Subject: Left forearm prosthesis with a muscle-controlled hand

Hello,

We make arm prostheses in small numbers and sell them through orthopaedic workshops, which fit each one to its wearer. We need a left below-elbow prosthesis with a powered five-finger hand, steered by the forearm muscles. We expect to sell 200 a year. It is a premium product: function and looks come before cost, but a workshop must be able to repair it.

Wearers want to point, pinch a coin, hold a key and carry a bag. A fingertip must hold 0.45 kg and the thumb 1 kg. An empty hand should close within 1.5 seconds. A grip must hold with the power off. The palm is turned with the other hand, through at least 200°, and should stay put against 1 N m.

It must survive 32 N on an open fingertip, 44 N sideways at a finger's middle joint, 40 N on the thumb, a 152 N bag hanging in the closed hand with the arm down, and a 500 N pull along the forearm. Rain, sweat and crumbs are daily life; washing under a tap is not.

The hand may be 180 mm long from wrist to open fingertips, and 90 mm wide without the thumb. The whole arm must stay under 1 kg. The limb we are sizing for ends 125 mm short of the wrist. Limb shapes reach us as scans, and limbs change over the years.

Our fitters stock 5 V muscle electrodes, 27 x 18 x 6.5 mm, and a 15 V charger with a 5.5 x 2.1 mm plug. One charge should last 16 hours and 400 grips, and the hand must be dead while it charges.

We are a precision machine shop with two assemblers. We can pay for small moulds for pieces that are the same in every arm, but for no large ones.

Regards

## Design

**What the loads mean at a knuckle**

The hardest number in the brief is 32 N on an open fingertip. The fingertip's joint has to curl with the knuckle, so the pad moves as if it sat 108 mm from the knuckle axis. That makes 32 × 108 = 3,460 N mm at a knuckle in a finger 17.4 mm wide. Lifting 0.45 kg needs only 4.4 × 108 = 475 N mm. So each finger needs a drive that moves a little and holds seven times as much, with the power off.

Pointing, pinching and key grip need the fingers to move separately and the thumb to both bend and swing round. One motor with a balance bar would be lighter, but it can't keep the index out while the others close. I take six motors: one per finger and two for the thumb.

**Where the motors go**

A motor inside each finger would free the palm. A 10 mm gearmotor with its encoder is 38 mm long, and my first finger segment has 39 mm between its pivots. No room is left for a bearing, a gear or the joints. In the palm, the drive runs 73 mm back from a knuckle that lies about 90 mm from the wrist, so it fits. The knuckles sit 18.8 mm apart and the bearing blocks are 12 mm wide.

A gear train to the knuckle would need a brake, and its last teeth would carry the full 3,460 N mm. An M4 × 0.7 screw has a lead angle of 3.6°. With greased friction of 0.12 it can't be driven backwards, so it is its own brake. The nut pulls a link on an 8 mm crank: 11.3 mm of travel, or 16 turns, gives 90°.

The motor gives 2 N mm × 25 × 0.8 = 40 N mm at the screw. At about 25% efficiency that is 2π × 40 / 0.7 × 0.25 = 90 N on the nut. With the finger open the crank's arm is 5.9 mm. Less 21 N mm for the return spring, the tip gets about 4.7 N. In a pinch the arm grows to 8 mm and the force with it.

The 32 N load puts 3,460 / 5.92 = 584 N, say 580, into the link. The 4 × 9 × 4 mm thrust bearing is rated 640 N static. That margin is thin, but a 10 mm bearing wouldn't pass through the M10 x 0.5 thread that holds the motor behind it. The link pulls 5 mm above the screw, so the bronze nut has a foot in a T-slot that takes the tipping moment off the thread.

The link has a slot at the nut. If someone knocks an open finger, it folds by up to about 55° without back-driving the screw, and a spring on the coupling rod opens it again. That rod crosses from the back-of-hand side of the knuckle to the palm side of the tip's joint, and curls the tip by about 100°.

**The thumb**

The bend uses the same screw drive with a 34:1 gearhead, for about 120 N at the nut. Force is least with the thumb closed: 120 × 9.8 / 110 = 10.7 N at the pad, against 9.8 N needed. The 40 N load then puts 40 × 110 / 9.8 = 450 N in its link.

The whole bend drive rides on a platform that swings 90° about an axis parallel to the wrist's. A 12 mm motor gives 1.9 × 256 × 0.62 = 300 N mm, and a 13:39 gear pair makes that about 0.86 N m. A knock on the thumb would break the small gearhead, so a tolerance ring under the large gear slips at 1.4 to 1.7 N m. At most 1.7 / 3 = 0.57 N m reaches a gearhead that bears 0.8. After a slip the position count is wrong until the thumb next meets a stop.

**Carrying a bag**

The four finger units screw to one 3 mm chassis plate of 7075 aluminium. The bag hangs about 27 mm in front of that plate, so 152 N bends it with 4.1 N m. At its 24 mm waist the bare plate would see 114 MPa; a rib 8 mm high brings that below 50. Two M3 screws join the chassis to the wrist plate. Prying about the foot's edge gives each about 310 N, or 62 MPa.

At the wrist a 20 mm spindle turns in a bronze bush. A pull passes through a lock ring and a thrust washer, not through the spring that makes the friction. That spring presses a phenolic washer with 190 N, which I estimate at 1.5 N m. A pin in a groove stops the turn at 230°, and a four-pole slip ring on the axis carries supply and signals.

**Forearm, power and dirt**

Limbs change, so the inner socket is separate from the outer shell and held by two M4 screws. A new socket can be printed from a new scan, and the rest kept, unless the limb outgrows the shell, which clears the socket by only 0.55 to 1.6 mm. The model doesn't read scans yet: its socket is drawn from the shell, and that must change before the first fitting. The socket's wall is 2.4 mm so that the brim gives, and 4.5 mm round electrodes and screws. The 2000 mAh battery and the power board use the space ahead of the limb. The charger's supply shuts off the hand.

Each motor has one six-wire lead to a control board under the back cover. The leads of both thumb motors are clipped to the finger bases, and the one that swings with the thumb has slack beyond.

Grease and crumbs don't mix, so a rubber wall closes the palm behind the knuckles, with a slit that wipes each link. A rubber bellows covers the thumb's root.

**How it is made**

At 200 a year, shells and covers are sintered in PA12 and lacquered; no large mould could pay. Finger segments number 800 a year, are small and the same in every hand, so they are moulded in glass-filled nylon. Silicone and rubber pieces are pressed in small moulds. Bases, chassis and the thumb's platform, frame and core are milled from 7075. Links and rods are cut from hard 301 sheet, 1.52 mm thick, and reamed in a jig. Lead screws are ground 420 at 48 HRC, running in bronze.

Each finger is built and run on the bench, then held by two M2 screws. The thumb unit follows, then wrist plate, board and covers. The back cover's screws hide under a panel and a button plate that peel off. A worn finger is held by two screws and one plug, but it isn't quick to reach. The palm cover only comes off over the thumb's frame, so the thumb's end must be taken apart first. Bonded, that end would keep a workshop from every finger's drive, so it is screwed and pinned. The bellows peels off. One M2 screw in the thumb's back frees its shell; a headed pin with an M2 screw, and a dowel through collar and frame, free the collar. That dowel and the rod's pin are pressed in dry and come out with a punch. The two inner fingers lie under the thumb's bracket, so for them the wrist plate and the thumb unit are unscrewed as well.

**Check against the brief**

- Fingertip 0.45 kg: 4.7 N at the weakest position against 4.4 N needed, with the friction only estimated, so to be tested. Thumb 1 kg: 10.7 N before the bellows' drag, so to be tested.
- Closing within 1.5 s: to be tested under load, with 0.3 s in hand at the motors' free speed; fingers 1.15 s, thumb bend 1.2 s, swing 1.0 s.
- Holding with the power off: met; the screws lock and the swing gearhead has a back-stop.
- Separate pointing, pinch and key grip: met by the six drives.
- Wrist: 230°, met. Holding 1 N m: to be tested.
- 32 N on a fingertip: met at the bearing by 9%, with 588 N, return spring included, against 640 N. The moulded crank boss bears 580 / (2 × 9.8) = 30 MPa on its pin and each knuckle cheek 53 MPa, but moist nylon creeps, so to be tested.
- 44 N sideways: 1,720 N mm over cheeks 12.25 mm apart gives 140 N, or 17 MPa on each. Met there; a bent finger also twists its base on two M2 screws, which is to be tested.
- 40 N on the thumb: against the pad, 450 N in the link, within the bearing's 640 N. The outer joint's pin takes at most 40 × 47 / 5.6 + 40 = 376 N, or 48 MPa in shear where it is drilled, and the shell's screw 40 × 33.4 / 12.4 = 108 N, or 12 MPa under its head. Met there. Sideways the ring slips, the thumb swings to its stop pin and the shell can shift by about 0.3 mm at the pad, which is to be tested. The 2 mm stop pin comes first: it takes (40 × 83 - 1,400) / 4.8 = 400 N about 1.45 mm from its seat, or 740 MPa in bending. That is too much for an unhardened ISO 2338 pin, so a hardened one must replace it.
- 152 N bag: met in chassis and foot screws, and in the fingers, whose links take 38 × 39 / 5.4 = 275 N each. 500 N pull along the chassis: 33 MPa in the three M3 wrist screws and, with prying, about 100 MPa in the two foot screws. The printed shell, the socket's two screws and the brim's hold on the limb are to be tested.
- Size: about 163 mm long and 80 mm wide, met. Mass: about 900 g by estimate, to be weighed.
- Charge: 85 mA for 16 hours takes 1,360 mAh. At 1.8 A for 2.4 s, a grip and release takes 1.2 mAh, so the rest is enough for 530 of them. Met on paper by a new battery, but missed by a worn one: at 80% of its capacity only 200 grips remain. It needs a larger pack or a lower standing current, and both draws are to be tested.
- Dead while charging: met by the interlock. Stock electrodes and charger plug: met.
- Rain, sweat and crumbs: to be tested. The seals wipe; they aren't watertight.
- Limb ending 125 mm short of the wrist: met, the socket's floor lies at about 123 mm.
- Small moulds only: met, with eight of them.
- Repair by a workshop: met for socket, battery and a finger's drive, though a drive takes long to reach. On the way to it only tape and rubber cement are peeled; screws and two dry pins hold the rest.
- Cost: not costed.

One more weakness stays open: clearances in the thumb's links add up to an estimated 2.6 mm of play at its pad. For a coin, the pins need closer fits or a spring that takes up the play, unless the buyer tells us that the wearers can live with it.

design.py (build123d, millimetres) builds the pieces and their assembly, and ends with product, the parts list, where each made piece names the folder of its shop programs. Part 1 of 3:

FILE: design.py
"""Left myoelectric forearm prosthesis: a six-motor hand on a friction wrist, a forearm shell and an inner socket."""

import math
from bisect import bisect
from collections import namedtuple
from functools import cache

from build123d import *


# Frames. Arm: origin at the wrist seam, x to the elbow, y out of the palm, z to the index finger.
# Finger and thumb: X to the tip, Y the way a finger closes or the thumb stands out, Z along the pins.
# Forearm: the arm's frame turned about x, so that y points to the crook of the elbow.
X, Y, Z = Vector(1, 0, 0), Vector(0, 1, 0), Vector(0, 0, 1)


def polar(radius, angle):
    return Vector(radius * math.cos(math.radians(angle)), radius * math.sin(math.radians(angle)))


# A hole from `at` along `way`. kind: drill, flat, ream, bore or tap; end: the drill's point angle if it is blind; sink: countersink diameter.
Drilling = namedtuple("Drilling", "at way d depth kind end sink pitch", defaults=("drill", 0, 0, 0))
COARSE = {1.6: 0.35, 2: 0.4, 2.5: 0.45, 3: 0.5, 4: 0.7}

AXIS_HEIGHT = 40
RUN = 0.04  # taken off a shaft that runs or slips in its hole
PRESS = 0.03  # added to a bush that is pressed in, and to its bore, which closes in by as much
BOND, PRINT_GAP = 0.1, 0.2  # glue line, and the room on each side of what goes into a printed piece
LEAD_IN = 0.3
GROOVE = (0.5, 0.3)  # width and depth of a seam line
SHEET, SLIT = 1.52, 1.7  # links and rods, and the slits that they work in
DOWEL, DOWEL_EYE = 2, 2.03  # a dowel is pressed into its seat (H7/m6) with retaining compound, and runs in its eye; two in the thumb's end go in dry, for service
BIG_DOWEL, BIG_DOWEL_SEAT, BIG_DOWEL_EYE = 3, 2.99, 3.03
M2_CLEAR, M2_SINK, M3_CLEAR, M3_SINK = 2.2, 4.5, 3.4, 6.8
PILOT, FOOT_PILOT, PILOT_H = 3.6, 5, 1  # bosses round M2 and M3 threads that locate a piece and take the shear

# ---- Fingers
Finger = namedtuple("Finger", "knuckle roll fan bend")
FINGERS = {
    "index": Finger((-89.5, -4.2, 28.2), -3, 4, 37),
    "middle": Finger((-90.5, -5.3, 9.4), 0, 1.5, 44),
    "ring": Finger((-89.5, -4.5, -9.4), 3, -1.5, 54),
    "little": Finger((-87.5, -2.7, -28.2), 8, -5, 66),
}
KNUCKLE_RANGE = 90  # in an empty fist the tips meet the palm a little sooner, and the current limit stops them
SEGMENT = 39  # knuckle to middle joint
TIP_REST = 10  # bend of the middle joint with the finger open
ROD_ROOT, ROD_TIP = polar(5.7, -36), polar(5.2, 38)  # crossed four-bar, 1.13 to 1
CRANK, CRANK_BOSS = polar(8, 45), 4  # the boss has 3 mm of wall against the link's 580 N
CRANK_PIN_END, CRANK_BORE, CRANK_SEAT = -5.8, 2.05, 1.99  # the pin is pressed into the link, and turns in the boss and both cheeks
LINK, LINK_EYE = 17.6, 2
LINK_SLOT = polar(7, -1)  # it lets a knock fold the finger; its slant keeps the link off nut and screw
ROD_HALF, ROD_GUIDE, ROD_SHOULDER = 1.3, Vector(7.5, 1.9), Vector(27.5, 2.7)  # the return spring rides on the rod
SPRING_SEAT, SPRING_AIM = Vector(11.8, -2.1), 15.7  # its other end, in the first segment
SPRING_WIRE, SPRING_D, SPRING_COILS, SPRING_FREE = 0.6, 5.6, 12.5, 27  # 5 N or 21 N mm with the finger open, 11 N in a fist
KNUCKLE_PIN, KNUCKLE_SPAN, KNUCKLE_HEAD = 3, 15, 4
MIDDLE_PIN, MIDDLE_SPAN, MIDDLE_HEAD = 2.5, 11.8, 3.3
PIN_HEAD_T = 0.9
PIN_SLOT = (0.8, 0.5)  # a driver holds the pin while its screw is turned
FORK, FORK_R, FORK_HUB, FORK_SLIT_END, FORK_SLIT_BACK = 9, 8.5, 3.7, -0.8, Vector(-7, -5.8)
KNUCKLE_BUSH = (KNUCKLE_PIN + PRESS, 4, 9.3)  # bore, outside, length
NOTCH, NOTCH_ANGLE, NOTCH_CORNER = 9.5, -131, 3
TONGUE, TONGUE_R, TONGUE_GAP, LUG_R = 8, 4.2, 8.3, 2.3
TONGUE_SAW = (Vector(3.6, 8.5), 8)  # centre and radius of the cut for the rod
HOLLOW, CRANK_SLIT = 8.5, 2.2  # widths inside the first segment
HOOD_END, BOSS_FOOT, ROOF_END, WEB = Vector(12.6, -7.2), CRANK + polar(CRANK_BOSS, 224), Vector(21, 5.5), Vector(31.7, -3.7)
DRAFT, CORE_PULL = 0.6, 137.5
PIN_WINDOW = (67, 35)  # bends between which the rod's pin goes in from the little-finger side
# Rows of a skin: x, y0, y1, z0, z1, fullness on the y0 side and on the y1 side (2 is an ellipse), y of the widest line.
SEGMENT_ROWS = [
    (-10.2, -10.2, 9.2, -8.7, 8.7, 3.6, 3.6, 0),
    (0, -10.2, 9.2, -8.7, 8.7, 3.6, 3.6, 0),
    (10, -9.9, 7.3, -8.4, 8.4, 3.2, 3.2, -1),
    (20, -8.1, 5.4, -7.8, 7.8, 3, 3.2, -1),
    (30, -6.2, 4.7, -7.2, 7.2, 3.2, 3.6, -0.5),
    (39, -4.5, 4.4, -6.9, 6.9, 4.5, 4.5, 0),
    (43.5, -4.5, 4.4, -6.9, 6.9, 4.5, 4.5, 0),
]
SCOOP = [(8.6, -12), (13.6, -4.9, 5), (31.5, -3.4, 3), (36.8, -8), (36.8, -12)]
INSERT_ROWS = [(10.6, -8.9, 0, -7, 7, 2.8, 2, -3), (20, -8.3, 1, -6.9, 6.9, 2.8, 2, -2.5), (28, -7, 2, -6.4, 6.4, 2.8, 2, -1.8), (34.6, -6.2, 2, -5.8, 5.8, 2.8, 2, -1.5)]
TIP_ROWS = [
    (0, -4.8, 5.4, -6.7, 6.7, 3.2, 2.6, 0),
    (11, -4.4, 7, -6.8, 6.8, 2.7, 2.5, 1.2),
    (19, -2.2, 9.4, -6.7, 6.7, 2.6, 2.5, 3.5),
    (27, 2, 14, -6.5, 6.5, 2.5, 2.5, 7.8),
    (35.5, 8, 16.5, -5.9, 5.9, 2.5, 2.5, 12),
]
TIP_PAD = [(17.5, 13), (22.5, 6, 3), (35, 14.6), (40, 20), (17.5, 20)]  # a seam runs round it

# ---- Screw drive, alike in fingers and thumb; thread, rails and bearings run in PTFE grease
SCREW_D, SCREW_LEAD = 4, 0.7  # M4: a lead angle of 3.6 degrees locks itself
SCREW_RELIEF, CENTRE_HOLE = (3, 1.1), 1.4
FLANGE_D, FLANGE_T, TANG_SLOT = 7.5, 1, (1.6, 2.2)
BEARING_D, BEARING_W, BEARING_RING = 9, 4, 1.2  # thrust ball bearing F4-9M: 640 N static, against 580 N under the finger's rated load
SHOULDER_T, SHOULDER_HOLE = 1.5, 4.5
SPACER_L, SPACER_PINS, END_PLAY, MOTOR_GAP = 2.5, 3.3, 0.02, 0.5  # the spacer is screwed in, and sets the screw's end play
MOTOR_D, GEARHEAD_L, MOTOR_L, ENCODER_L = 10, 10.5, 25, 2.5
MOTOR_THREAD, MOTOR_PITCH, MOTOR_GRIP = 7.5, 0.5, 5  # the gearhead's nose is M10 x 0.5
MOTOR_NUT = (13, 12, 1.9)  # outside, flats, length: it locks the motor when its lead points the right way
SHAFT_D, SHAFT_L, TANG = 3, 2.4, 1.5
NUT_L, NUT_W, NUT_TOP, NUT_PIN, NUT_CORNER, NUT_FLOOR = 8, 6.1, 7, 5, 1.7, 2.5
NUT_LUG = Vector(-2, NUT_PIN)  # a finger's nut has its pin at the back, so that the lug stays behind the knuckle seal
TROUGH, TROUGH_FLOOR, TROUGH_CORNER = 6.2, -3.1, 1.6
RAIL, RAIL_H, RAIL_CUTTER, RAIL_OVERRUN = 7.8, 1.6, 6, 0.7  # a T-slot for the nut's foot takes the link's moment off the thread
SCREW_Y, SCREW_TIP, TROUGH_FRONT, BEARING_X = 1.5, -8.6, -3, -27
BASE_SEAT, BLOCK, BASE_W, FORK_END = -5.2, 12, 10.6, -11
BASE_SCREWS = (-13.5, -22.5)
DRAIN = 2  # what falls into the trough ahead of the knuckle seal drops out through this hole
MOTOR_FACE = BEARING_W + FLANGE_T + SPACER_L + MOTOR_GAP
HOUSING_L = MOTOR_FACE + MOTOR_GRIP

# ---- Thumb
SWING_AXIS = Vector(0, 9.5, 15.5)
SWING, SWING_ENDS = 28, (-7, 83)  # from square to the palm toward the side of the hand; the stops keep the thumb off the palm's spigot
THUMB_RANGE = 50
THUMB_PIVOT = Vector(23.5, 15)
THUMB_CRANK = THUMB_PIVOT + polar(10, -50)
THUMB_ROD_R, THUMB_ROD_ANGLE, THUMB_ROD_TIP = 4.5, 65, Vector(0, -6.3)
THUMB_ROD_ROOT = THUMB_PIVOT + polar(THUMB_ROD_R, THUMB_ROD_ANGLE)
THUMB_LINK = 7
THUMB_JOINT, THUMB_AIM = Vector(35.2, 55.2), 50
FRAME_W, FRAME_TONGUE, FRAME_STEP, FRAME_R = RAIL - 0.1, 3.4, -4.4, 3.5
FRAME_SAW = (Vector(36, 16), 20)
COLLAR_PIN, COLLAR_SLOT = Vector(-6.6, -1.1), 8.5
THUMB_SPAN = 13  # between the head of the outer joint's pin and its screw; both sink into the collar, under the bellows' cuff
THUMB_SCREW = Vector(26, 5.4)  # where the head of the shell's screw bears, in the thumb's back
THUMB_CENTRE, THUMB_BALL, THUMB_SEAM = -2.5, 13.2, 0.4
CUFF_END, CUFF_R, CUFF_WALL, CUFF_TAPER, CUFF_SEAT = 2.2, 10.4, 1, 0.1, 11.2
CUFF_BORE = [(CUFF_SEAT, 0), (6.8, 0), (6.6, 0.7), (5.4, 0.7), (4.8, 0), (0, 0)]  # back from the cuff's edge, and the height of its bead
BLADE_ROOT, BLADE = 8.5, (36, -4.5, 0.5, 2.5)  # end, pad side at the root, back, thickness at the end
THUMB_ROWS = [
    (2, -13, 7.9, -10.3, 10.3, 2, 2, -2.5),
    (12, -12.9, 7.7, -10, 10, 2, 2, -2.5),
    (22, -10.8, 7.9, -9.5, 9.5, 2, 2, -1.4),
    (32, -9.6, 8, -9, 9, 2, 2, -0.7),
    (40, -11.2, 6.5, -8.8, 8.8, 2, 2, -2),
    (47, -13, 4.2, -8.7, 8.7, 2, 2, -4),
    (56, -13.5, 2, -8.2, 8.2, 2, 2, -5.3),
]
THUMB_BACK = [(7.6, -7), (10.6, 0.7, 5), (43, 0.9), (50, 12), (7.6, 12)]  # a seam runs round it
THUMB_PAD = [(11, -20), (12, -7.8, 7.5), (30, -4, 30), (45, 0.9, 8), (53, 12), (65, 12), (65, -20)]
THUMB_PAD_T = 1.8
PAD_BEAD, PAD_BEAD_DEPTH = (1, 1.1), (1.4, 3)  # a bead all round its rim locks under the shell's edge: reach past and behind the rim; top and bottom
PLATFORM_W, PLATFORM_NOSE, PLATFORM_FLOOR, PLATFORM_TOP = 11.6, 5.2, -6.5, 3
PLATFORM_TROUGH, THUMB_BEARING_X, PLATFORM_STEPS = (10.5, 29.4), 31, [(8.4, 6), (11.4, 8.6)]
SCREW_WASHER = (4.3, 8, 0.5)  # it takes the small thrust that opens the thumb
GEAR_X, GEAR_W, MODULE, GEAR_TEETH, PINION_TEETH, PINION_SHIFT, BACKLASH = 32.7, 4, 0.5, 39, 13, 0.4, 0.04
JOURNAL, GEAR_BORE = 12, 14  # a tolerance ring between them slips before a knock harms the gearhead
PINION_JOURNAL, PINION_W, PINION_PLAY = 5, 4.7, 0.1  # the pinion runs in a bush of its own, which takes the side load of the teeth
PINION_BUSH = (PINION_JOURNAL + PRESS, 6.4, 9, 7.6, 0.6)
PINION_BOSS, PINION_FOOT, PINION_FEET = 4.05, 3, [(8.3, -6.2), (5.3, -12.2)]  # radii of its bracket; y, z of the feet
SHAFT_FLAT, SHAFT_NECK, SHAFT_FLOAT = 1, 0.3, 0.1  # the gearhead's shaft floats in the pinion, and passes only torque
SWING_BUSH = (JOURNAL + PRESS, 14, 6.4, 16, 0.7)  # bore, outside, length, flange and its thickness
TRUNNION_BUSH = (BIG_DOWEL + 0.1, 5, 3.8, 6.4, 0.6)
SWING_STOP = 4.8
BRACKET_X, BRACKET_T, BRACKET_BOSS, BRACKET_LEG, BRACKET_LEGS = 37.5, 6.4, 8.3, 4.8, (16.5, -15.9)
SWING_MOTOR_D, SWING_GEARHEAD_L, SWING_MOTOR_L, SWING_SHAFT_L = 12, 15.5, 18, 8.4
SWING_BOSS, SWING_FLAT = 7.5, 4.5  # a set screw bears on the flat of the gearhead's nose
SWING_MOTOR_AXIS = SWING_AXIS - Z * MODULE * (GEAR_TEETH + PINION_TEETH) / 2
# Hoops of the bellows: centre X, Y, Z, tilt to the fingers, lean sideways, radius, extra half width, lift over the wrist.
BELLOWS_SEAT = (25.4, 5.9, -3, -15.5, -7, 23, 1.2, 8)
BELLOWS_CRESTS = [(24.8, 8, -3.2, -15.5, -7, 23.5, 1.2, 8), (22.4, 17.6, -2, 0.5, 4, 22.9, 0, 0), (21.8, 28.9, -1, 11, 6.5, 19.9, 0, 0), (25.7, 39, 0, 21, 8, 15.5, 0, 0)]
BELLOWS_VALLEYS = [(23.5, 12.9, -2.6, -7.5, -1.5, 21.5, 0.6, 4.3), (22.1, 23, -1.5, 6, 6, 19, 0, 0), (23.8, 33.8, -0.5, 16, 8.5, 15.2, 0, 0), (28.6, 43, 0, 30, 5, 12.4, 0, 0)]
# The wall is longer than its span all round and in every pose. By the angle from the palm side: how much deeper the valleys are, and the depth of a pleat at the foot
BELLOWS_SLACK = [(0, 5, 0), (30, 4.9, 0), (60, 4.4, 2.2), (90, 2.6, 4.2), (120, 0, 5.6), (150, 0.8, 5.4), (180, 2.6, 3.4), (210, 2.2, 4.4), (240, 1.9, 3), (270, 1.4, 0), (300, 2.9, 0), (330, 4.5, 0), (360, 5, 0)]
BELLOWS_FOLDS = (0.1, 1.25, 1.05, 0.35)  # each valley's share
PLEAT = [(0.35, 0.1, 0.45), (0.4, 0.2, 0.9), (0.8, 1.45, 1), (1.2, 2.7, 0.9), (1.3, 2.8, 0.5), (1.4, 2.9, 0.12), (1.6, 3, 0.03), (2.1, 3.3, 0)]  # heights outside and inside, share of its depth
BELLOWS_WALL = 0.8  # of 35 Shore A
SPIGOT, SPIGOT_WALL = [(1.8, 0), (1.8, 1.3), (0.9, 1.6), (1, 2.5)], 1.3  # inset and height: its lip holds the bellows' bead

# ---- Palm
WRIST_D, SEAM = 49, 0.5
PALM_ROWS = [
    (-91, -15.7, 3, -37.8, 37.8, 4, 1.9, -5),
    (-84, -16.9, 9, -38.6, 38.1, 4, 1.9, -5),
    (-79, -17.6, 19, -39.2, 38.2, 4, 1.85, -5),
    (-72, -18.6, 20.7, -39.5, 38.1, 4, 1.85, -5),
    (-62, -19.8, 21, -39.2, 37.5, 3.9, 1.85, -5),
    (-50, -20.8, 22.3, -36.8, 36.2, 3.5, 1.95, -5),
    (-35, -22, 24, -33.5, 33.5, 3.2, 2.15, -3.5),
    (-20, -23, 24.5, -30, 30, 2.7, 2.1, -2),
    (-10, -23.7, 24.5, -27, 27, 2.3, 2, -1),
    (0, -WRIST_D / 2, WRIST_D / 2, -WRIST_D / 2, WRIST_D / 2, 2, 2, 0),
]
COVER_WALL, RECESS, PROUD = 2, 0.9, 0.4
KNUCKLE_ROOM = 10.8
BULKHEAD, SEAL_FLANGE = (-10.5, -11.7), 1.2  # front and back of the wall that shuts the palm, from the knuckles; its flange for the glue
HOOD_FRONT, HOOD_WALL, HOOD_TOP, WIPER = -9.05, 0.8, 11, (SHEET + 0.1, 9.6)  # over each nut; width and top of the slit that wipes the link
PANEL = [(-59.5, 0), (-58.8, 15), (-55.5, 24), (-46, 27.8), (-31, 26.6), (-18.5, 22.4), (-15.8, 18.8), (-18, 14), (-22.5, 7.3), (-23.8, 0)]  # x, z; one half
BUTTON_PLATE = [(2, 17.3), (-8, 16.7), (-16, 13.6), (-21, 7), (-22.5, 0)]  # x, z; one half
NAIL_SCOOP = (-32, 131, 55, 15, 0.9)  # to lift the panel: x, angle round the palm, radii along and across, depth
STRIP_SIDE = [(-62.3, -30), (-62.3, -19.5, 6), (-73.5, 0, 8), (-75.5, 8.5, 2), (-95, 8.5), (-95, -30)]
STRIP_FRONT, STRIP_CUSP, STRIP_CORNER, STRIP_RIDGE = 2.6, 1.3, 4, 1.1
PALM_PAD = [(-73, -27, 6), (-24, -22, 6), (-24, -9, 6), (-52, -7, 8), (-58, 20, 5), (-73, 22, 5)]  # x, z
BUTTON_X, BUTTON_D, BUTTON_FLANGE, BUTTON_STEM, BUTTON_TOP, BUTTON_FOOT = -12, 12.4, 14.4, 4, -24.1, -17.2
BUTTON_RING, SOUND_HOLE = 14.2, (-19.6, -3.4, 1)  # a seam round the button; x, z and size of the beeper's hole
CHASSIS_BACK, CHASSIS_T, RIB_W, RIB_NOSE, RIB_TOP, RIB_END, FOOT_X = -13.5, 3, 4, 2.8, -2.5, -55, -10.5
CHASSIS_FACE = CHASSIS_BACK + CHASSIS_T
SEATS_X, SEATS_W, CHASSIS_WAIST, FOOT_W = -60.5, 62.6, 12, 33.2  # the leads pass round the waist
FOOT_SCREWS = [(-6.5, 13.4), (-6.5, -13.4)]  # y, z
COVER_SCREWS = [(-8.3, 10), (-8.3, -10), (-55, 18.5), (-55, -18.5)]  # x, z: under button plate and panel
PALM_POSTS, POST_D = [(-13.7, CHASSIS_BACK, -14.3), (-76.7, -13.3, 0), (-72, -11.3, -17.6)], 5.6  # where their screws' heads lie
BOARD_SCREWS, BOARD_T, BOARD_SPACER = [(-17, 0), (-62.5, 0)], 1, 0.5
RADIO_X, RADIO_W, RADIO_END = -28.9, 11.2, -17  # a wing holds the radio's aerial out beside the chassis' waist, under plastic only
BOARD = [(-6.5, 5.5, 1), (-12, 5.5, 1), (-12, 11, 1), (-54, 11, 1), (-54, 14.5, 1), (-58.3, 14.5, 1), (-58.3, 20.5, 1), (-66, 20.5, 2), (-66, -14.5, 2), (-54, -14.5, 1), (-54, -11, 1),
         *[(RADIO_X + side * RADIO_W / 2, z, 1) for side, z in ((-1, -11), (-1, RADIO_END), (1, RADIO_END), (1, -11))], (-12, -11, 1), (-12, -5.5, 1), (-6.5, -5.5, 1)]  # x, z

# ---- Wrist
PLATE_D, PLATE_T = 44.7, 4
SPINDLE_D, SPINDLE_PITCH, SPINDLE_RELIEF, SPINDLE_END = 20, 1, 18.5, 18  # M20 x 1
COUPLING_D, COUPLING_T, COUPLING_STEP = 42, 10.5, 33.8
WRIST_BUSH = (SPINDLE_D + 2 * PRESS, 23, COUPLING_T)
# A pull on the hand goes from the lock ring through the thrust washer into the coupling; a push closes the end play and meets the coupling's nose.
# The wave spring carries neither, and presses the friction washer with 190 N: 1.5 N m with the thrust washer's share, 1.8 under a bag of 152 N.
FRICTION_T, WASHER_T, WAVE_T, WRIST_PLAY = 1.5, 1.52, 1.5, 0.1
FRICTION_RING, FRICTION_TAB, FRICTION_TABS = (COUPLING_STEP + 0.4, COUPLING_D - 0.6), (12.8, 6), (80, 134)  # bore and outside; inner end and width of its tabs; their angles
LOCK_D, LOCK_T, LOCK_CHAMFER = 36, 5, 0.5
WRIST_RANGE, WRIST_STOP, WRIST_STOP_ANGLE = 230, 14.3, -30
RING_D, RING_END, RING_WEB = 46, 24, 3
COAX_D, COAX_PITCH, COAX_PIN, COAX_TIP = 10, 1, 4, 4  # the plug has M10 x 1
COAX_BED = 11  # the socket floats in soft polyurethane sealant, and centres itself on the plug
WRIST_SCREWS = (190, 270, 350)  # round the forearm, on its far side; their heads seat in the lamination ring

# ---- Forearm
FOREARM_TURN = 43
SHELL_ROWS = [
    (SEAM, -25.7, 25.3, -25.5, 25.5),
    (25, -25.6, 26.6, -26.3, 26.3),
    (55, -26, 28.5, -28, 28),
    (85, -27.5, 30.6, -31, 31),
    (115, -29.4, 34, -35, 35),
    (135, -30.3, 37, -38, 38),
    (155, -30.4, 41.5, -40, 40),
    (175, -29.8, 47, -40.3, 40.3),
    (190, -27.4, 51, -40, 40),
    (208, -19.5, 56, -39, 39),
]
SHELL_WALL, SHELL_EDGE = 3, 1.2
SHELL_TRIM = [(152, 62), (153.5, 38.5, 5), (195, 21.5, 22), (205, 6, 14), (201, -40), (230, -40), (230, 62)]
SOCKET_WALL, SOCKET_THIN, SOCKET_END, SOCKET_FULL = 4.5, 2.4, 120, 168  # it is thick only round electrodes and screws, so that the brim gives
SOCKET_GAP, SOCKET_WAY = [(100, 1.6), (163, 1.6), (198, 0.55), (230, 0.55)], 21  # x and gap to the shell: it slides in at this angle
# The brim: angle from the crook of the elbow, x, how far it flares, and the height of its bead.
BRIM = [(0, 166, 5.5, 0.8), (14, 167, 4.8, 0.8), (27, 172.5, 1.4, 0.8), (42, 192, 0, 1.8), (60, 206.5, -1.3, 2.4), (80, 215, -1.7, 2.6), (98, 217.5, -1.4, 2.4), (116, 213, -0.1, 0.4),
        (145, 204, -0.3, 0), (180, 203, -0.5, 0)]
BRIM_BEAD = 7.5
ELECTRODE, ELECTRODE_X, ELECTRODE_ANGLE, ELECTRODE_PROUD = (27, 18, 6.5), 167, 123, 2.3  # it lies within the socket's wall, and slides into the shell with it
ELECTRODE_LEGS, ELECTRODE_LEAD = (29, 1.4, 5.1), Vector(-ELECTRODE[0] / 2, 4, 5.6)  # span, diameter and height; where its lead leaves
SEAL_CORD, SEAL_GROOVE, SEAL_Z = 1.5, (1.2, 1.9), 2.6  # an O-ring in each window keeps sweat out of the shell, and grips the electrode
PATCH, PATCH_H, PATCH_BLEND = (23.5, 14), 2.2, 8.5
SOCKET_SCREW_X, SOCKET_SCREW_ANGLE = 190.5, 128
SOCKET_RESTS, SOCKET_REST_SHARE, SOCKET_REST_D = (60, 180, 300), 0.55, 8  # studs in the shell that centre the socket's closed end
PORT_X, PORT_ANGLE, PORT_SEAT = 36, -33, 15
PORT_THREAD, PORT_WALL = 8, 3.5  # M8 x 1 of a 5.5 x 2.1 DC socket
SWITCH_X, SWITCH_ANGLE, SWITCH_HOLE = 34, -115, (13.6, 9)
BATTERY, BATTERY_X, BATTERY_PAD = (51, 35, 21), 44.5, (33, 19, 5)  # the power board squeezes the foam pad by 30%
POWER_BOARD, POWER_BOARD_X, POWER_SCREWS = (50, 38, 1.6), 99, 20.8

# ---- Wiring
CLIP_BORE, CLIP_HEIGHT, CLIP_FOOT, CLIP_L, CLIPS = 2.7, 2, 5, 4, [(1, 0), (3, 3.5)]  # on which finger base, and how far off its middle
PLUG_Z, WRIST_PLUG_X = 7.8, -18.3  # JST SH sockets along both edges of the control board
MOTOR_PLUGS = {"middle": (-29.25, 1), "ring": (-18.5, -1), "index": (-39.25, 1), "little": (-39.25, -1), "thumb": (-49.25, 1), "swing": (-49.25, -1)}  # x, side
MOTOR_LEADS = {  # angle at which it leaves the encoder; free lengths and points from the plug on; its clip
    "middle": (-125, [22, (-29, -14.5, 17.5), (-23, -10.5, 16.5)], None),
    "ring": (125, [23, (-19.5, -14.5, -18.5), (-20.5, -9.5, -17)], None),
    "index": (180, [32, (-37, -15, 19), (-26, -14, 22), (-19.5, -12, 22)], None),
    "little": (180, [33, (-37, -15, -19), (-26, -14, -22), (-18.5, -11, -22)], None),
    "thumb": (177, [34, (-48.5, -11, 17), (-46, 0, 17.5), (-47.5, 4.5, 23.5), "clip", 30], "Lead clip-1"),
    "swing": (-90, [36, (-48.5, -11, -16.5), (-45.5, -2, -16), (-46, 5, -18), "clip", 25], "Lead clip-2"),
}
POWER_PLUGS = {"battery": (-7, 13.3), "switch": (-8, -13.3), "charger": (7, 13.3), "wrist": (6, -13.3), "open": (-19, -7), "close": (19, -7)}  # on the power board
LEAD_TURN = 20  # radius of the turn in which an electrode's lead lies
# Net, colour and amps, pin by pin.
MOTOR_WIRES = [("{}_M1", "red", 0.62), ("+3V3", "blue", 0.01), ("{}_A", "yellow", 0.01), ("{}_B", "green", 0.01), ("GND", "black", 0.01), ("{}_M2", "white", 0.62)]
WRIST_WIRES = [("VBAT", "red", 0.6)] * 3 + [("GND", "black", 0.6)] * 3 + [("OPEN", "yellow", 0.01), ("CLOSE", "green", 0.01)]


# ---------------------------------------------------------------- Outlines, holes and skins
def arcs_and_lines(spans):
    """A face bounded by arcs (start, middle, end) and the straight lines between them."""
    edges = []
    for (start, middle, end), (following, _, _) in zip(spans, spans[1:] + spans[:1]):
        if (end - start).length > 1e-6:
            edges.append(Edge.make_three_point_arc(start, middle, end))
        if (following - end).length > 1e-6:
            edges.append(Edge.make_line(end, following))
    face = Face(Wire(edges))
    return face if face.normal_at().Z > 0 else -face


def rounded(corners):
    """A polygon of corners (x, y) or (x, y, radius)."""
    points, spans = [Vector(*c[:2]) for c in corners], []
    for k, (corner, p) in enumerate(zip(corners, points)):
        radius = corner[2] if len(corner) > 2 else 0
        a, b = (points[k - 1] - p).normalized(), (points[(k + 1) % len(points)] - p).normalized()
        half = math.radians(a.get_angle(b)) / 2
        leg = radius / math.tan(half)
        spans.append((p + a * leg, p + (a + b).normalized() * (radius / math.sin(half) - radius) if radius else p, p + b * leg))
    return arcs_and_lines(spans)


def belt(*wheels):
    """The outline that runs anticlockwise round wheels (centre, radius); a negative radius is a hollow."""
    wheels, normals, spans = [(Vector(c), r) for c, r in wheels], [], []
    for (a, ra), (b, rb) in zip(wheels, wheels[1:] + wheels[:1]):
        normals.append(heading(b - a) - math.degrees(math.acos((ra - rb) / (b - a).length)))
    for k, (centre, radius) in enumerate(wheels):
        turn = (normals[k] - normals[k - 1]) % 360 - 360 * (radius < 0)
        spans.append(tuple(centre + polar(radius, normals[k - 1] + turn * part) for part in (0, 0.5, 1)))
    return arcs_and_lines(spans)


def arc_slot(centre, radius, first, last, width):
    """A round-ended slot along an arc, anticlockwise from the first angle to the last."""
    middle = lambda angle: centre + polar(radius, angle)
    side = lambda r, angles: tuple(centre + polar(r, a) for a in angles)
    end = lambda angle, start: tuple(middle(angle) + polar(width / 2, angle + start + a) for a in (0, 90, 180))
    return arcs_and_lines([side(radius + width / 2, steps(first, last, 2)), end(last, 0), side(radius - width / 2, steps(last, first, 2)), end(first, 180)])


def heading(v):
    return math.degrees(math.atan2(v.Y, v.X))


def turned(v, angle):
    return v.rotate(Axis.Z, angle)


def prism(face, start, end, plane=Plane.XY):
    """The face, drawn on the plane, from start to end along the plane's normal."""
    return Solid.extrude(plane.offset(start) * face, plane.z_dir * (end - start))


def slab(face, width):
    return prism(face, -width / 2, width / 2)


def rod(at, way, d, length):
    return Solid.make_cylinder(d / 2, length, Plane(at, z_dir=way))


def block(x0, x1, y0, y1, z0, z1):
    return Solid.make_box(x1 - x0, y1 - y0, z1 - z0, Plane((x0, y0, z0)))


def half_section(*steps):
    """The section of a round piece about Z, from its corners (diameter, z)."""
    return Face(Wire.make_polygon([(d / 2, 0, z) for d, z in steps]))


def pitch_of(hole):
    return hole.pitch or COARSE[hole.d]


def pilot_of(hole):
    """Diameter and depth of the drill that goes ahead of a tap, reamer or boring head."""
    if hole.kind == "tap":
        return round(hole.d - pitch_of(hole), 2), hole.depth + 2 * pitch_of(hole) * bool(hole.end)
    if hole.kind == "ream":
        return round(hole.d - (0.1 if hole.d <= 3 else 0.2), 1), hole.depth + 0.55 * bool(hole.end)
    return hole.d - 0.5 * (hole.kind == "bore"), hole.depth


def drill(holes):
    """Cuts the holes into the part that is being built."""
    for hole in holes:
        mouth = [(hole.sink, 0), (hole.d, (hole.sink - hole.d) / 2)] if hole.sink else [(hole.d, 0)]
        d, depth = pilot_of(hole) if hole.end else (hole.d, hole.depth)
        ahead = [(d, hole.depth), (d, depth)] if depth > hole.depth else []
        point = d / 2 / math.tan(math.radians(hole.end / 2)) if 0 < hole.end < 180 else 0
        section = half_section((0, 0), *mouth, (hole.d, hole.depth), *ahead, (0, depth + point))
        add(Plane(hole.at, z_dir=hole.way) * Solid.revolve(section, 360, Axis.Z), mode=Mode.SUBTRACT)


def pin_hole(at, d, width, lead_in=True):
    """A reamed hole along Z through a piece of that width."""
    return Drilling(Vector(at) + Z * width / 2, -Z, d, width, "ream", sink=(d + LEAD_IN) * lead_in)


def blend(rows, x):
    """The row at x, on curves that pass through the given rows and never overshoot them."""
    k = min(max(bisect([r[0] for r in rows], x) - 1, 0), len(rows) - 2)
    h = rows[k + 1][0] - rows[k][0]
    t, out = (x - rows[k][0]) / h, []
    for i in range(1, len(rows[0])):
        before, here, after = ((rows[j + 1][i] - rows[j][i]) / (rows[j + 1][0] - rows[j][0]) for j in (max(k - 1, 0), k, min(k + 1, len(rows) - 2)))
        p, q = (2 * rate * here / (rate + here) if rate * here > 0 else 0 for rate in (before, after))
        out.append((1 + 2 * t) * (1 - t) ** 2 * rows[k][i] + t * (1 - t) ** 2 * h * p + t * t * (3 - 2 * t) * rows[k + 1][i] + t * t * (t - 1) * h * q)
    return out


def steps(start, end, count):
    return [start + (end - start) * k / count for k in range(count + 1)]


def around(count):
    return steps(0, 360, count)[:-1]


def ease(t):
    t = min(max(t, 0), 1)
    return t * t * (3 - 2 * t)


class Skin:
    """A smooth surface along x through rows; nose and tail are the lengths over which its ends close."""

    def __init__(self, rows, nose=0, tail=0):
        self.rows = [r if len(r) > 5 else (*r, 2, 2, (r[1] + r[2]) / 2) for r in rows]
        self.start, self.end, self.nose, self.tail = rows[0][0], rows[-1][0], nose, tail

    def point(self, x, angle, inset=0):
        if inset:
            return self.point(x, angle) - self.normal(x, angle) * inset
        y0, y1, z0, z1, low, high, mid = blend(self.rows, x)
        c, s, _ = polar(1, angle)
        n = high if c > 0 else low
        reach = (abs(c) ** n + abs(s) ** n) ** (-1 / n)
        into = max(self.nose and 1 - (x - self.start) / self.nose, self.tail and 1 - (self.end - x) / self.tail, 0)
        deep, wide = math.sqrt(1 - into**2), (1 - into**low) ** (1 / low)
        return Vector(x, mid + c * reach * deep * (y1 - mid if c > 0 else mid - y0), (z0 + z1) / 2 + s * reach * wide * (z1 - z0) / 2)

    def normal(self, x, angle):
        return (self.point(x, angle + 0.5) - self.point(x, angle - 0.5)).cross(self.point(x + 0.01, angle) - self.point(x - 0.01, angle)).normalized()

    def under(self, p, inset=0):
        """The point of the skin on the line from its middle through p."""
        y0, y1, z0, z1, _, _, mid = blend(self.rows, p.X)
        return self.point(p.X, heading(Vector((p.Y - mid) / (y1 - mid if p.Y > mid else mid - y0), (2 * p.Z - z0 - z1) / (z1 - z0))), inset)

    def seat(self, x, angle):
        """The plane that touches the skin there, its z pointing out."""
        out = self.normal(x, angle)
        return Plane(self.point(x, angle), x_dir=X - out * out.X, z_dir=out)

    def solid(self, inset=0, span=None, count=12, points=32):
        """The body, less inset all round (a number, or a function of the place)."""
        first, last = span or (self.start + self.nose, self.end - self.tail)
        closing = [math.sin(math.radians(a)) for a in (18, 35, 51, 66, 80)]
        crowd = 0 if self.nose or self.tail else 0.11  # sections crowd toward open ends, where a loft would ripple
        stations = [first + (last - first) * (t - crowd * math.sin(2 * math.pi * t)) for t in steps(0, 1, count)]
        xs = [first - self.nose * c for c in closing[::-1] if self.nose] + stations + [last + self.tail * c for c in closing if self.tail]
        hoops = [[self.point(x, a, inset(self.point(x, a)) if callable(inset) else inset) for a in around(points)] for x in xs]
        for k in (0, -1):
            level = xs[k] if span else sum(p.X for p in hoops[k]) / points
            hoops[k] = [Vector(level, p.Y, p.Z) for p in hoops[k]]
        return Solid.make_loft([hoop(h) for h in hoops])


def hoop(points):
    return Wire([Edge.make_spline(points, periodic=True, parameters=list(range(len(points) + 1)))])


def banded(*bands):
    """A solid skinned by lofts that follow one another, each through its hoops of points; flat faces close it unless it returns to its start."""
    faces = [face for band in bands for face in Shell.make_loft([hoop(h) for h in band]).faces()]
    if bands[0][0] is not bands[-1][-1]:
        faces += [Face(hoop(bands[0][0])), Face(hoop(bands[-1][-1]))]
    return Solid(Shell(faces))


def seam(outline, under):
    """A fine groove along an outline seen from the side, down to the solid under it."""
    return slab(Face(outline.outer_wire().offset_2d(GROOVE[0]), [outline.outer_wire()]), 30) - under


def largest(shape):
    return max(shape.solids(), key=lambda s: s.volume)


# ---------------------------------------------------------------- Linkages
def crossing(a, ra, b, rb, side):
    """Where circles about a and b meet, left (1) or right (-1) of the line from a to b."""
    far = (b - a).length
    return a + polar(ra, heading(b - a) + side * math.degrees(math.acos((ra * ra + far * far - rb * rb) / (2 * ra * far))))


def nut_pin(crank, link, height):
    return Vector(crank.X - math.sqrt(link**2 - (crank.Y - height) ** 2), height)


def lying(a, b):
    """At a, with X toward b."""
    return Pos(a) * Rot(0, 0, heading(b - a))


ROD = (X * SEGMENT + turned(ROD_TIP, TIP_REST) - ROD_ROOT).length
THUMB_ROD_END = THUMB_JOINT + turned(THUMB_ROD_TIP, THUMB_AIM)
THUMB_ROD = (THUMB_ROD_END - THUMB_ROD_ROOT).length
THUMB_NUT = nut_pin(THUMB_CRANK, THUMB_LINK, NUT_PIN)
Pose = namedtuple("Pose", "joint rod_end tip_angle crank nut seat shoulder")


def finger_pose(bend):
    joint, crank, facing = polar(SEGMENT, bend), turned(CRANK, bend), polar(1, SPRING_AIM + bend)
    rod_end = crossing(ROD_ROOT, ROD, joint, ROD_TIP.length, 1)
    along = (rod_end - ROD_ROOT).normalized()
    seat = ROD_ROOT + along * (turned(SPRING_SEAT, bend) - ROD_ROOT).dot(facing) / along.dot(facing)
    return Pose(joint, rod_end, (heading(rod_end - joint) - heading(ROD_TIP)) % 360, crank, nut_pin(crank, LINK, SCREW_Y + NUT_PIN), seat, ROD_ROOT + along * ROD_SHOULDER.X)


KNUCKLES = {name: Pos(f.knuckle) * Rot(f.roll, 0, 0) * Rot(0, 180 + f.fan, 0) for name, f in FINGERS.items()}
THUMB = Pos(SWING_AXIS) * Rot(SWING, 0, 0) * Rot(0, 180, 0)
THUMB_TIP = Pos(THUMB_JOINT) * Rot(0, 0, THUMB_AIM)
PALM, SHELL = Skin(PALM_ROWS), Skin(SHELL_ROWS)
BACK = Plane.XZ  # outlines (x, z) seen on the back of the hand; its normal is -y


# ---------------------------------------------------------------- Screw drive
def housing_holes(mouth, way, depth=HOUSING_L):
    """The thread for gearhead and spacer, the bearing's seat and its shoulder, all in line."""
    return [
        Drilling(mouth, way, SHOULDER_HOLE, depth + SHOULDER_T + TROUGH_CORNER),
        Drilling(mouth, way, BEARING_D, depth, "bore"),
        Drilling(mouth, way, MOTOR_D, MOTOR_GRIP + MOTOR_GAP + SPACER_L + 1.5 * MOTOR_PITCH, "tap", 180, MOTOR_D + LEAD_IN, MOTOR_PITCH),
    ]


def trough(x0, x1, floor, width=TROUGH, corner=TROUGH_CORNER, top=30):
    return prism(rounded([(x, z * width / 2, corner) for x, z in ((x0, -1), (x1, -1), (x1, 1), (x0, 1))]), -top, -floor, BACK)


def nut_way(x0, x1, floor):
    """The sizes of the nut's trough, of the window through which its foot goes in, and of its T-slot."""
    return (x0, x1, floor, TROUGH), (x1 - NUT_L - 0.1, x1, floor, RAIL), (x0 - RAIL_OVERRUN, x1 - 1, floor, RAIL, RAIL_CUTTER / 2, floor + RAIL_H)


def pilot_boss(at, way, hole=PILOT):
    d = hole - RUN
    return Plane(at, z_dir=way) * Solid.revolve(half_section((0, 0), (d, 0), (d, PILOT_H - LEAD_IN), (d - 2 * LEAD_IN, PILOT_H), (0, PILOT_H)), 360, Axis.Z)


SCREW_REACH = SCREW_TIP - BEARING_X
THUMB_SCREW_REACH = THUMB_BEARING_X - PLATFORM_TROUGH[0] - 0.3


def screw_steps(reach, pushes=False):
    """From the tip to the journal; bearing and flange lie under z = 0. A screw that pulls its nut has the flange behind the bearing, one that pushes in front."""
    (relief_d, relief_l), back = SCREW_RELIEF, -BEARING_W - FLANGE_T
    last = relief_l if pushes else 0
    thread = [(SCREW_D - 1, reach), (SCREW_D, reach - 0.5), (SCREW_D, last), (relief_d, last), (relief_d, last - relief_l)]
    if pushes:
        seat = [(FLANGE_D, 0), (FLANGE_D, -FLANGE_T), (SCREW_D, -FLANGE_T), (SCREW_D, back)]
    else:
        seat = [(SCREW_D, -relief_l), (SCREW_D, -BEARING_W), (FLANGE_D, -BEARING_W), (FLANGE_D, back)]
    return thread + seat + [(SCREW_D - RUN, back), (SCREW_D - RUN, back - SPACER_L)]


def make_lead_screw(reach=SCREW_REACH, pushes=False):
    end = MOTOR_GAP - MOTOR_FACE
    with BuildPart() as part:
        revolve(half_section((0, reach - CENTRE_HOLE / 2), (CENTRE_HOLE, reach), *screw_steps(reach, pushes), (0, end)), Axis.Z)
        with Locations((0, 0, end)):  # takes the gearhead's tang
            Box(2 * SCREW_D, TANG_SLOT[0], 2 * TANG_SLOT[1], mode=Mode.SUBTRACT)
    return part.part


def make_thumb_lead_screw():
    return make_lead_screw(THUMB_SCREW_REACH, pushes=True)


def make_ring(bore, outside, length):
    with BuildPart() as part:
        with BuildSketch():
            Circle(outside / 2)
            Circle(bore / 2, mode=Mode.SUBTRACT)
        extrude(amount=length)
    return part.part


SPACER_HOLES = [Drilling((way * SPACER_PINS, 0, SPACER_L), -Z, 1.2, SPACER_L) for way in (1, -1)]


def make_bearing_spacer():
    with BuildPart() as part:  # M10 x 0.5, with holes for a pin spanner; the screw's journal runs in it
        Cylinder(MOTOR_D / 2, SPACER_L, align=(Align.CENTER, Align.CENTER, Align.MIN))
        Hole(SCREW_D / 2)
        drill(SPACER_HOLES)
    return part.part


MOTOR_NUT_HOLES = [Drilling(Z * MOTOR_NUT[2], -Z, MOTOR_D, MOTOR_NUT[2], "tap", pitch=MOTOR_PITCH)]


def make_motor_nut():
    d, flats, length = MOTOR_NUT
    with BuildPart() as part:
        with BuildSketch():
            Circle(d / 2)
            Rectangle(flats, d + 1, mode=Mode.INTERSECT)
        extrude(amount=length)
        drill(MOTOR_NUT_HOLES)
    return part.part


NUT_THREAD = Drilling((NUT_L / 2, 0, 0), -X, SCREW_D, NUT_L, "tap", sink=SCREW_D + LEAD_IN)
NUT_HOLES, THUMB_NUT_HOLES = ([NUT_THREAD, pin_hole(at, DOWEL, NUT_W)] for at in (NUT_LUG, (0, NUT_PIN)))
NUT_SOLE, NUT_FOOT = TROUGH_FLOOR + RUN / 2, RAIL_H - RUN


def make_drive_nut(holes=NUT_HOLES, nose=NUT_L / 2):
    with BuildPart() as part:
        for width, height in ((NUT_W, NUT_TOP - NUT_SOLE), (RAIL - 0.1, NUT_FOOT)):
            with BuildSketch(BACK.offset(-NUT_SOLE)):
                RectangleRounded(NUT_L, width, NUT_CORNER)
            extrude(amount=-height)
        with Locations((0, NUT_TOP)):
            Box(2 * NUT_L, 2 * (NUT_TOP - NUT_FLOOR), SLIT, mode=Mode.SUBTRACT)
        if nose:  # it slides out under the seal's hood, and sheathes the screw's tip
            with Locations((NUT_L / 2, NUT_TOP)):
                Box(2 * nose, 2 * (NUT_TOP - NUT_FLOOR), RAIL, mode=Mode.SUBTRACT)
        drill(holes)
    return part.part


def make_thumb_nut():
    return make_drive_nut(THUMB_NUT_HOLES, nose=0)


def bush_steps(bore, outside, length, flange=0, flange_t=0):
    """The outside of a pressed bush, from the end that goes in first; a flange lies under z = 0."""
    d = outside + PRESS * (2 if outside > 20 else 1)
    return [(d - 0.25, length), (d, length - 0.4), (d, 0)] + ([(flange, 0), (flange, -flange_t)] if flange else [])


def make_bush(sizes):
    outside = bush_steps(*sizes)
    with BuildPart() as part:
        revolve(half_section((sizes[0], outside[0][1]), *outside, (sizes[0], outside[-1][1])), Axis.Z)
    return part.part


def make_knuckle_bush():
    return make_bush(KNUCKLE_BUSH)


def eyes(*places):
    return [pin_hole((x, 0), DOWEL_EYE, SHEET, lead_in=False) for x in places]


LINK_HOLES = [pin_hole((LINK, 0), CRANK_SEAT, SHEET, lead_in=False)]
ROD_HOLES, THUMB_LINK_HOLES, THUMB_ROD_HOLES = eyes(0, ROD), eyes(0, THUMB_LINK), eyes(0, THUMB_ROD)


def make_drive_link():
    with BuildPart() as part:
        with BuildSketch():
            add(belt(((0, 0), LINK_EYE), (LINK_SLOT, LINK_EYE), ((LINK, 0), LINK_EYE)))
            SlotCenterPoint(LINK_SLOT / 2, (0.05, 0), DOWEL + 0.2, mode=Mode.SUBTRACT)
        extrude(amount=SHEET / 2, both=True)
        drill(LINK_HOLES)
    return part.part


def rod_outline(length):
    waist = ROD_HALF + 4
    return belt(((0, 0), LINK_EYE), ((4, -waist), -4), ((length - 4, -waist), -4), ((length, 0), LINK_EYE), ((length - 4, waist), -4), ((4, waist), -4))


def make_coupling_rod():
    (first, guide, _), (last, shoulder, _) = ROD_GUIDE, ROD_SHOULDER
    with BuildPart() as part:
        with BuildSketch():
            add(rod_outline(ROD))
            add(rounded(mirrored([(first - 2, 1), (first, guide, 2), (last, guide), (last, shoulder), (last + 1.2, shoulder, 1), (last + 3, 1)])))
        extrude(amount=SHEET / 2, both=True)
        drill(ROD_HOLES)
    return part.part


# ---------------------------------------------------------------- Fingers
BASE_END, BLOCK_FRONT, BASE_FLOOR = BEARING_X - HOUSING_L, BEARING_X + SHOULDER_T, SCREW_Y + TROUGH_FLOOR
BASE_WAY = nut_way(BLOCK_FRONT, TROUGH_FRONT, BASE_FLOOR)
BASE_HOLES = [
    pin_hole((0, 0), KNUCKLE_BUSH[1], FORK),
    pin_hole(ROD_ROOT, DOWEL, FORK),
    *housing_holes((BASE_END, SCREW_Y, 0), X),
    *[Drilling((x, BASE_SEAT - PILOT_H, 0), Y, 2, BASE_FLOOR - BASE_SEAT + PILOT_H, "tap") for x in BASE_SCREWS],
    Drilling((TROUGH_FRONT - DRAIN, BASE_FLOOR, 0), -Y, DRAIN, FORK_R + BASE_FLOOR),
]


def make_finger_base():
    top, under, eye = SCREW_Y + BLOCK / 2, SCREW_Y - BLOCK / 2, FORK_R - ROD_ROOT.length + 0.05
    scallop = (turned(CRANK, KNUCKLE_RANGE), -CRANK_BOSS - 0.25), ((FORK_END + 1, FORK_HUB - 0.6), 0.6)  # the crank's boss lies here in a fist
    side = belt(((0, 0), FORK_R), (ROD_ROOT, eye), ((0, 0), FORK_HUB), *scallop, ((BLOCK_FRONT + 1.7, FORK_HUB + 1.7), -1.7), ((BLOCK_FRONT, top), 0), ((BASE_END, top), 0),
                ((BASE_END, under), 0), ((BLOCK_FRONT - 3, under - 2.5), -2.5), ((BLOCK_FRONT, BASE_SEAT), 0), ((-8.3, BASE_SEAT - 2.5), -2.5))
    with BuildPart() as part:
        extrude(side, BLOCK / 2, both=True)
        with Locations(*[(x + 20, 0, way * (width / 2 + 2)) for x, width in ((BLOCK_FRONT, BASE_W), (FORK_END, FORK)) for way in (1, -1)]):  # it narrows from bearing block to fork
            Box(40, 30, 4, mode=Mode.SUBTRACT)
        add([pilot_boss((x, BASE_SEAT, 0), -Y) for x in BASE_SCREWS])
        add([trough(*sizes) for sizes in BASE_WAY], mode=Mode.SUBTRACT)
        with Locations((FORK_SLIT_END + 10, 0), FORK_SLIT_BACK + (10, -15)):  # the rod's slit runs on over the back of the knuckle
            Box(20, 30, SLIT, mode=Mode.SUBTRACT)
        drill(BASE_HOLES)
    return part.part


def drafted(face, width, pull, at):
    """A slab of that width at a point, which widens toward the angle at which its core is pulled."""
    half = lambda s: width / 2 + s * math.tan(math.radians(DRAFT))
    return slab(face, 2 * width) & (Pos(at) * Rot(0, 0, pull) * prism(rounded(mirrored([(-40, half(-40)), (40, half(40))])), -60, 60, BACK))


SEGMENT_HOLES = [
    pin_hole((0, 0), KNUCKLE_PIN, KNUCKLE_SPAN, lead_in=False),
    pin_hole((SEGMENT, 0), MIDDLE_PIN, MIDDLE_SPAN, lead_in=False),
    Drilling(CRANK + Z * 8.5, -Z, CRANK_BORE, 8.5 - CRANK_PIN_END, end=118),
]


def palm_side_rooms():
    """For the base's fork under the hood, the bite out of the hood, the link, and the tip's tongue."""
    room, out, crown = FORK_R + 0.3, polar(14, CORE_PULL), Vector(CRANK.X, 12)
    boss = (BOSS_FOOT, CRANK - X * CRANK_BOSS, CRANK + Y * CRANK_BOSS)
    behind = polar(1.5 * room, NOTCH_ANGLE)
    fork = arcs_and_lines([tuple(polar(room, a) for a in steps(NOTCH_ANGLE, -60, 2)), (HOOD_END,) * 3, boss, *((p,) * 3 for p in (crown, crown + out, behind + out, behind))])
    tongue = rounded([(ROOF_END.X - 3.3, 8.2), (WEB.X, WEB.Y - 0.1), (WEB.X, -2), (SEGMENT - 4.7, -2), (SEGMENT + 2.2, -8), (SEGMENT + 8, -8), (SEGMENT + 8, 8.2)])
    return [drafted(fork, NOTCH, CORE_PULL, (0, 0)), Rot(0, 0, NOTCH_ANGLE - 10) * prism(pad(NOTCH, NOTCH - 0.2, NOTCH_CORNER), 5, 13, Plane.YZ),
            drafted(rounded([(1, 1), (room, 1), (room, 11), (1, 11)]), CRANK_SLIT, CORE_PULL, CRANK), drafted(tongue, TONGUE_GAP, CORE_PULL, (SEGMENT, 0))]


def segment_hollows():
    """For the spring, cored on over its seat toward the crank's boss, and the slit through the seat for the rod; they open under the insert."""
    low, rim, high = (SPRING_SEAT + polar(reach, SPRING_AIM + 90) for reach in (-5, SPRING_D / 2, 6.5))
    hollow = [high - X * 1.2, rim + polar(3.6, CORE_PULL - 1), rim, low, HOOD_END - X * 0.2, (17, -11), (38, -9.4), WEB, ROOF_END, ROOF_END - Y * 1.9]
    slit = [BOSS_FOOT - X, HOOD_END - X * 0.2, (16, 0), (12, 4), high - Y * 0.1, (6, 3.5), (4.5, 3.5)]
    return [drafted(rounded([tuple(p)[:2] for p in corners]), width, CORE_PULL + 180, CRANK) for corners, width in ((hollow, HOLLOW), (slit, CRANK_SLIT))]


def side_rooms():
    """For the heads of both pivots, and the window through which the rod's pin goes in."""
    heads = [rod((x, 0, way * span / 2), Z * way, head + 0.3, 3) for x, span, head in ((0, KNUCKLE_SPAN, KNUCKLE_HEAD), (SEGMENT, MIDDLE_SPAN, MIDDLE_HEAD)) for way in (1, -1)]
    return [*heads, prism(arc_slot(Vector(), ROD_ROOT.length, *(heading(ROD_ROOT) - bend for bend in PIN_WINDOW), DOWEL + 0.5), FORK / 2, 10)]

@cache
def segment_form():
    return Skin(SEGMENT_ROWS, -SEGMENT_ROWS[0][0], SEGMENT_ROWS[-1][0] - SEGMENT).solid()


def segment_shell():
    form, rooms = segment_form(), palm_side_rooms() + segment_hollows()
    with BuildPart(mode=Mode.PRIVATE) as part:
        add(form)
        extrude(rounded(SCOOP), 10, both=True, mode=Mode.SUBTRACT)
        for room in rooms:
            add(room, mode=Mode.SUBTRACT)
    return part.part


def make_first_segment():
    shell, rooms = segment_shell(), side_rooms()
    with BuildPart() as part:
        add(shell)
        add(rooms, mode=Mode.SUBTRACT)
        drill(SEGMENT_HOLES)
    return part.part


def make_finger_insert():
    with BuildPart() as part:
        add(Skin(INSERT_ROWS, 4.5, 5).solid(count=6))
        extrude(Pos(0, -BOND / 2) * rounded(SCOOP), 10, both=True, mode=Mode.INTERSECT)
    return part.part


CORE_HOLES = [pin_hole((0, 0), MIDDLE_PIN, TONGUE), pin_hole(ROD_TIP, DOWEL, TONGUE), *[Drilling((x, y, TONGUE / 2), -Z, 2, TONGUE) for x, y in ((14, 0.6), (20.5, 3.8))]]


def core_outline():
    return belt(((0, 0), TONGUE_R), ((5.4, -6.6), -4), ((8.5, 18), 20.2), ((29.5, 8.9), 1.4), ((9, 12.4), -11), ((7.9, 2.9), -1.7), (ROD_TIP, LINK_EYE))


def core_slit():
    centre, radius = TONGUE_SAW
    return slab(belt((centre, radius), (centre - X * 20, radius)), SLIT)


def make_tip_core():
    with BuildPart() as part:  # the blade has a fixed bend, and holes that key the cap
        extrude(core_outline(), TONGUE / 2, both=True)
        add(core_slit(), mode=Mode.SUBTRACT)
        drill(CORE_HOLES)
    return part.part


@cache
def tip_form():
    """The outside of a fingertip; its root is cut back to clear the first segment."""
    skin = Skin(TIP_ROWS, 0, 6)
    form = skin.solid(count=10) - seam(rounded(TIP_PAD), skin.solid(GROOVE[1], count=10))
    return largest(form & slab(rounded([(1.5, -8), (1.5, -4.8), (4.4, -3.2, 4), (5.4, 0), (8, 1.2), (10, 9), (10, 20), (40, 20), (40, -8)]), 20))


def make_tip_cap():
    core = make_tip_core()
    with BuildPart() as part:
        add(tip_form())
        add(core, mode=Mode.SUBTRACT)
    return part.part


PIVOTS = {"knuckle": (KNUCKLE_PIN, KNUCKLE_SPAN, KNUCKLE_HEAD, Drilling((0, 0, KNUCKLE_SPAN), -Z, 2, 4.8, "tap", 118)),
          "middle": (MIDDLE_PIN, MIDDLE_SPAN, MIDDLE_HEAD, Drilling((0, 0, MIDDLE_SPAN), -Z, 1.6, 3.7, "tap", 118)),
          "thumb": (BIG_DOWEL + RUN, THUMB_SPAN, KNUCKLE_HEAD, Drilling((0, 0, THUMB_SPAN), -Z, 2, 4.8, "tap", 118))}


def pivot_steps(hole, span, head):
    return [(hole - RUN - 0.2, span), (hole - RUN, span - LEAD_IN), (hole - RUN, 0), (head, 0), (head, -PIN_HEAD_T)]


def make_pivot(hole, span, head, thread):
    with BuildPart() as part:
        revolve(half_section((0, span), *pivot_steps(hole, span, head), (0, -PIN_HEAD_T)), Axis.Z)
        drill([thread])
        with Locations((0, 0, -PIN_HEAD_T)):
            Box(2 * head, PIN_SLOT[0], 2 * PIN_SLOT[1], mode=Mode.SUBTRACT)
    return part.part


def make_knuckle_pin():
    return make_pivot(*PIVOTS["knuckle"])


def make_middle_pin():
    return make_pivot(*PIVOTS["middle"])


def spring_length(name):
    pose = finger_pose(FINGERS[name].bend)
    return (pose.shoulder - pose.seat).length


def make_return_spring(name="index"):
    return make_ring(SPRING_D - 2 * SPRING_WIRE, SPRING_D, spring_length(name))


# ---------------------------------------------------------------- Thumb
PLATFORM_END = THUMB_BEARING_X + HOUSING_L
PLATFORM_WAY, FRAME_ROOM = nut_way(*PLATFORM_TROUGH, TROUGH_FLOOR), (14, PLATFORM_TROUGH[1] - 1, 2.6, RAIL, 2.5)
PLATFORM_HOLES = [
    pin_hole(THUMB_PIVOT, BIG_DOWEL_SEAT, PLATFORM_W),
    pin_hole(THUMB_ROD_ROOT, DOWEL, PLATFORM_W),
    Drilling(THUMB_NUT + Z * PLATFORM_W / 2, -Z, DOWEL + 0.5, PLATFORM_W),  # the nut's pin is pressed in through it
    *housing_holes((PLATFORM_END, 0, 0), -X, HOUSING_L + SCREW_WASHER[2]),
    Drilling((PLATFORM_NOSE, 0, 0), X, BIG_DOWEL_SEAT, PLATFORM_TROUGH[0] - PLATFORM_NOSE, "ream", sink=BIG_DOWEL + LEAD_IN),  # for the trunnion
    Drilling((PLATFORM_NOSE, -SWING_STOP, 0), X, DOWEL, 4, "ream", 118, DOWEL + LEAD_IN),
]


def make_thumb_platform():
    side = belt(((PLATFORM_NOSE, PLATFORM_FLOOR), 0), ((GEAR_X, PLATFORM_FLOOR), 0), ((GEAR_X, JOURNAL / 2), 0), ((GEAR_X - 0.5, JOURNAL / 2), 0), ((27.6, 6), -2.5),
                (THUMB_ROD_ROOT, 2.6), (THUMB_PIVOT, 4), ((14, PLATFORM_TOP + 2.5), -2.5), ((PLATFORM_NOSE, PLATFORM_TOP), 0))
    with BuildPart() as part:
        extrude(side, PLATFORM_W / 2, both=True)
        with Locations(*[(x - 5, 0, way * (width / 2 + 2)) for x, width in PLATFORM_STEPS for way in (1, -1)]):  # the nose narrows, to swing inside the wrist
            Box(10, 20, 4, mode=Mode.SUBTRACT)
        with BuildSketch(Plane.YZ.offset(GEAR_X)):
            Circle((JOURNAL - RUN) / 2)
        extrude(amount=PLATFORM_END - GEAR_X)
        chamfer(part.edges().sort_by(Axis.X)[-1], LEAD_IN)
        add([trough(*sizes) for sizes in (*PLATFORM_WAY, FRAME_ROOM)], mode=Mode.SUBTRACT)
        drill(PLATFORM_HOLES)
    return part.part


def mirrored(half):
    """An outline that is symmetric about its first axis, from one half."""
    return half + [(p[0], -p[1], *p[2:]) for p in half[::-1] if p[1]]


def pinion_bore():
    """Round with a flat, which carries the gearhead's torque."""
    with BuildSketch(mode=Mode.PRIVATE) as sketch:
        Circle((SHAFT_D + SHAFT_FLOAT) / 2)
        with Locations((SHAFT_FLAT + SHAFT_FLOAT / 2 + 1, 0)):
            Rectangle(2, 2 * SHAFT_D, mode=Mode.SUBTRACT)
    return sketch.face()


def gear_outline(teeth, shift):
    """Involute teeth of 20 degrees, the first on the x axis."""
    pitch = MODULE * teeth / 2
    base, root, tip = pitch * math.cos(math.radians(20)), pitch + (shift - 1.25) * MODULE, pitch + (shift + 1) * MODULE
    roll = lambda r: math.degrees(math.tan(math.acos(min(base / r, 1))) - math.acos(min(base / r, 1)))
    half = lambda r: 90 / teeth + math.degrees((shift * MODULE * math.tan(math.radians(20)) - BACKLASH / 2) / pitch) + roll(pitch) - roll(r)
    radii, foot = (max(base, tip - 2 * MODULE), tip - MODULE, tip), half(root) + math.degrees(0.2 * MODULE / root)
    spans = []
    for at in around(teeth):
        rise, fall = [polar(r, at - half(r)) for r in radii], [polar(r, at + half(r)) for r in radii[::-1]]
        spans += [(polar(root, at - foot),) * 3, tuple(rise), tuple(fall), (polar(root, at + foot),) * 3]
    return arcs_and_lines(spans)


def make_swing_gear():
    with BuildPart() as part:
        extrude(gear_outline(GEAR_TEETH, -PINION_SHIFT), GEAR_W)
        Hole(GEAR_BORE / 2)
    return part.part


PINION_X, PINION_L = SHAFT_NECK - BRACKET_X, PINION_W + 10
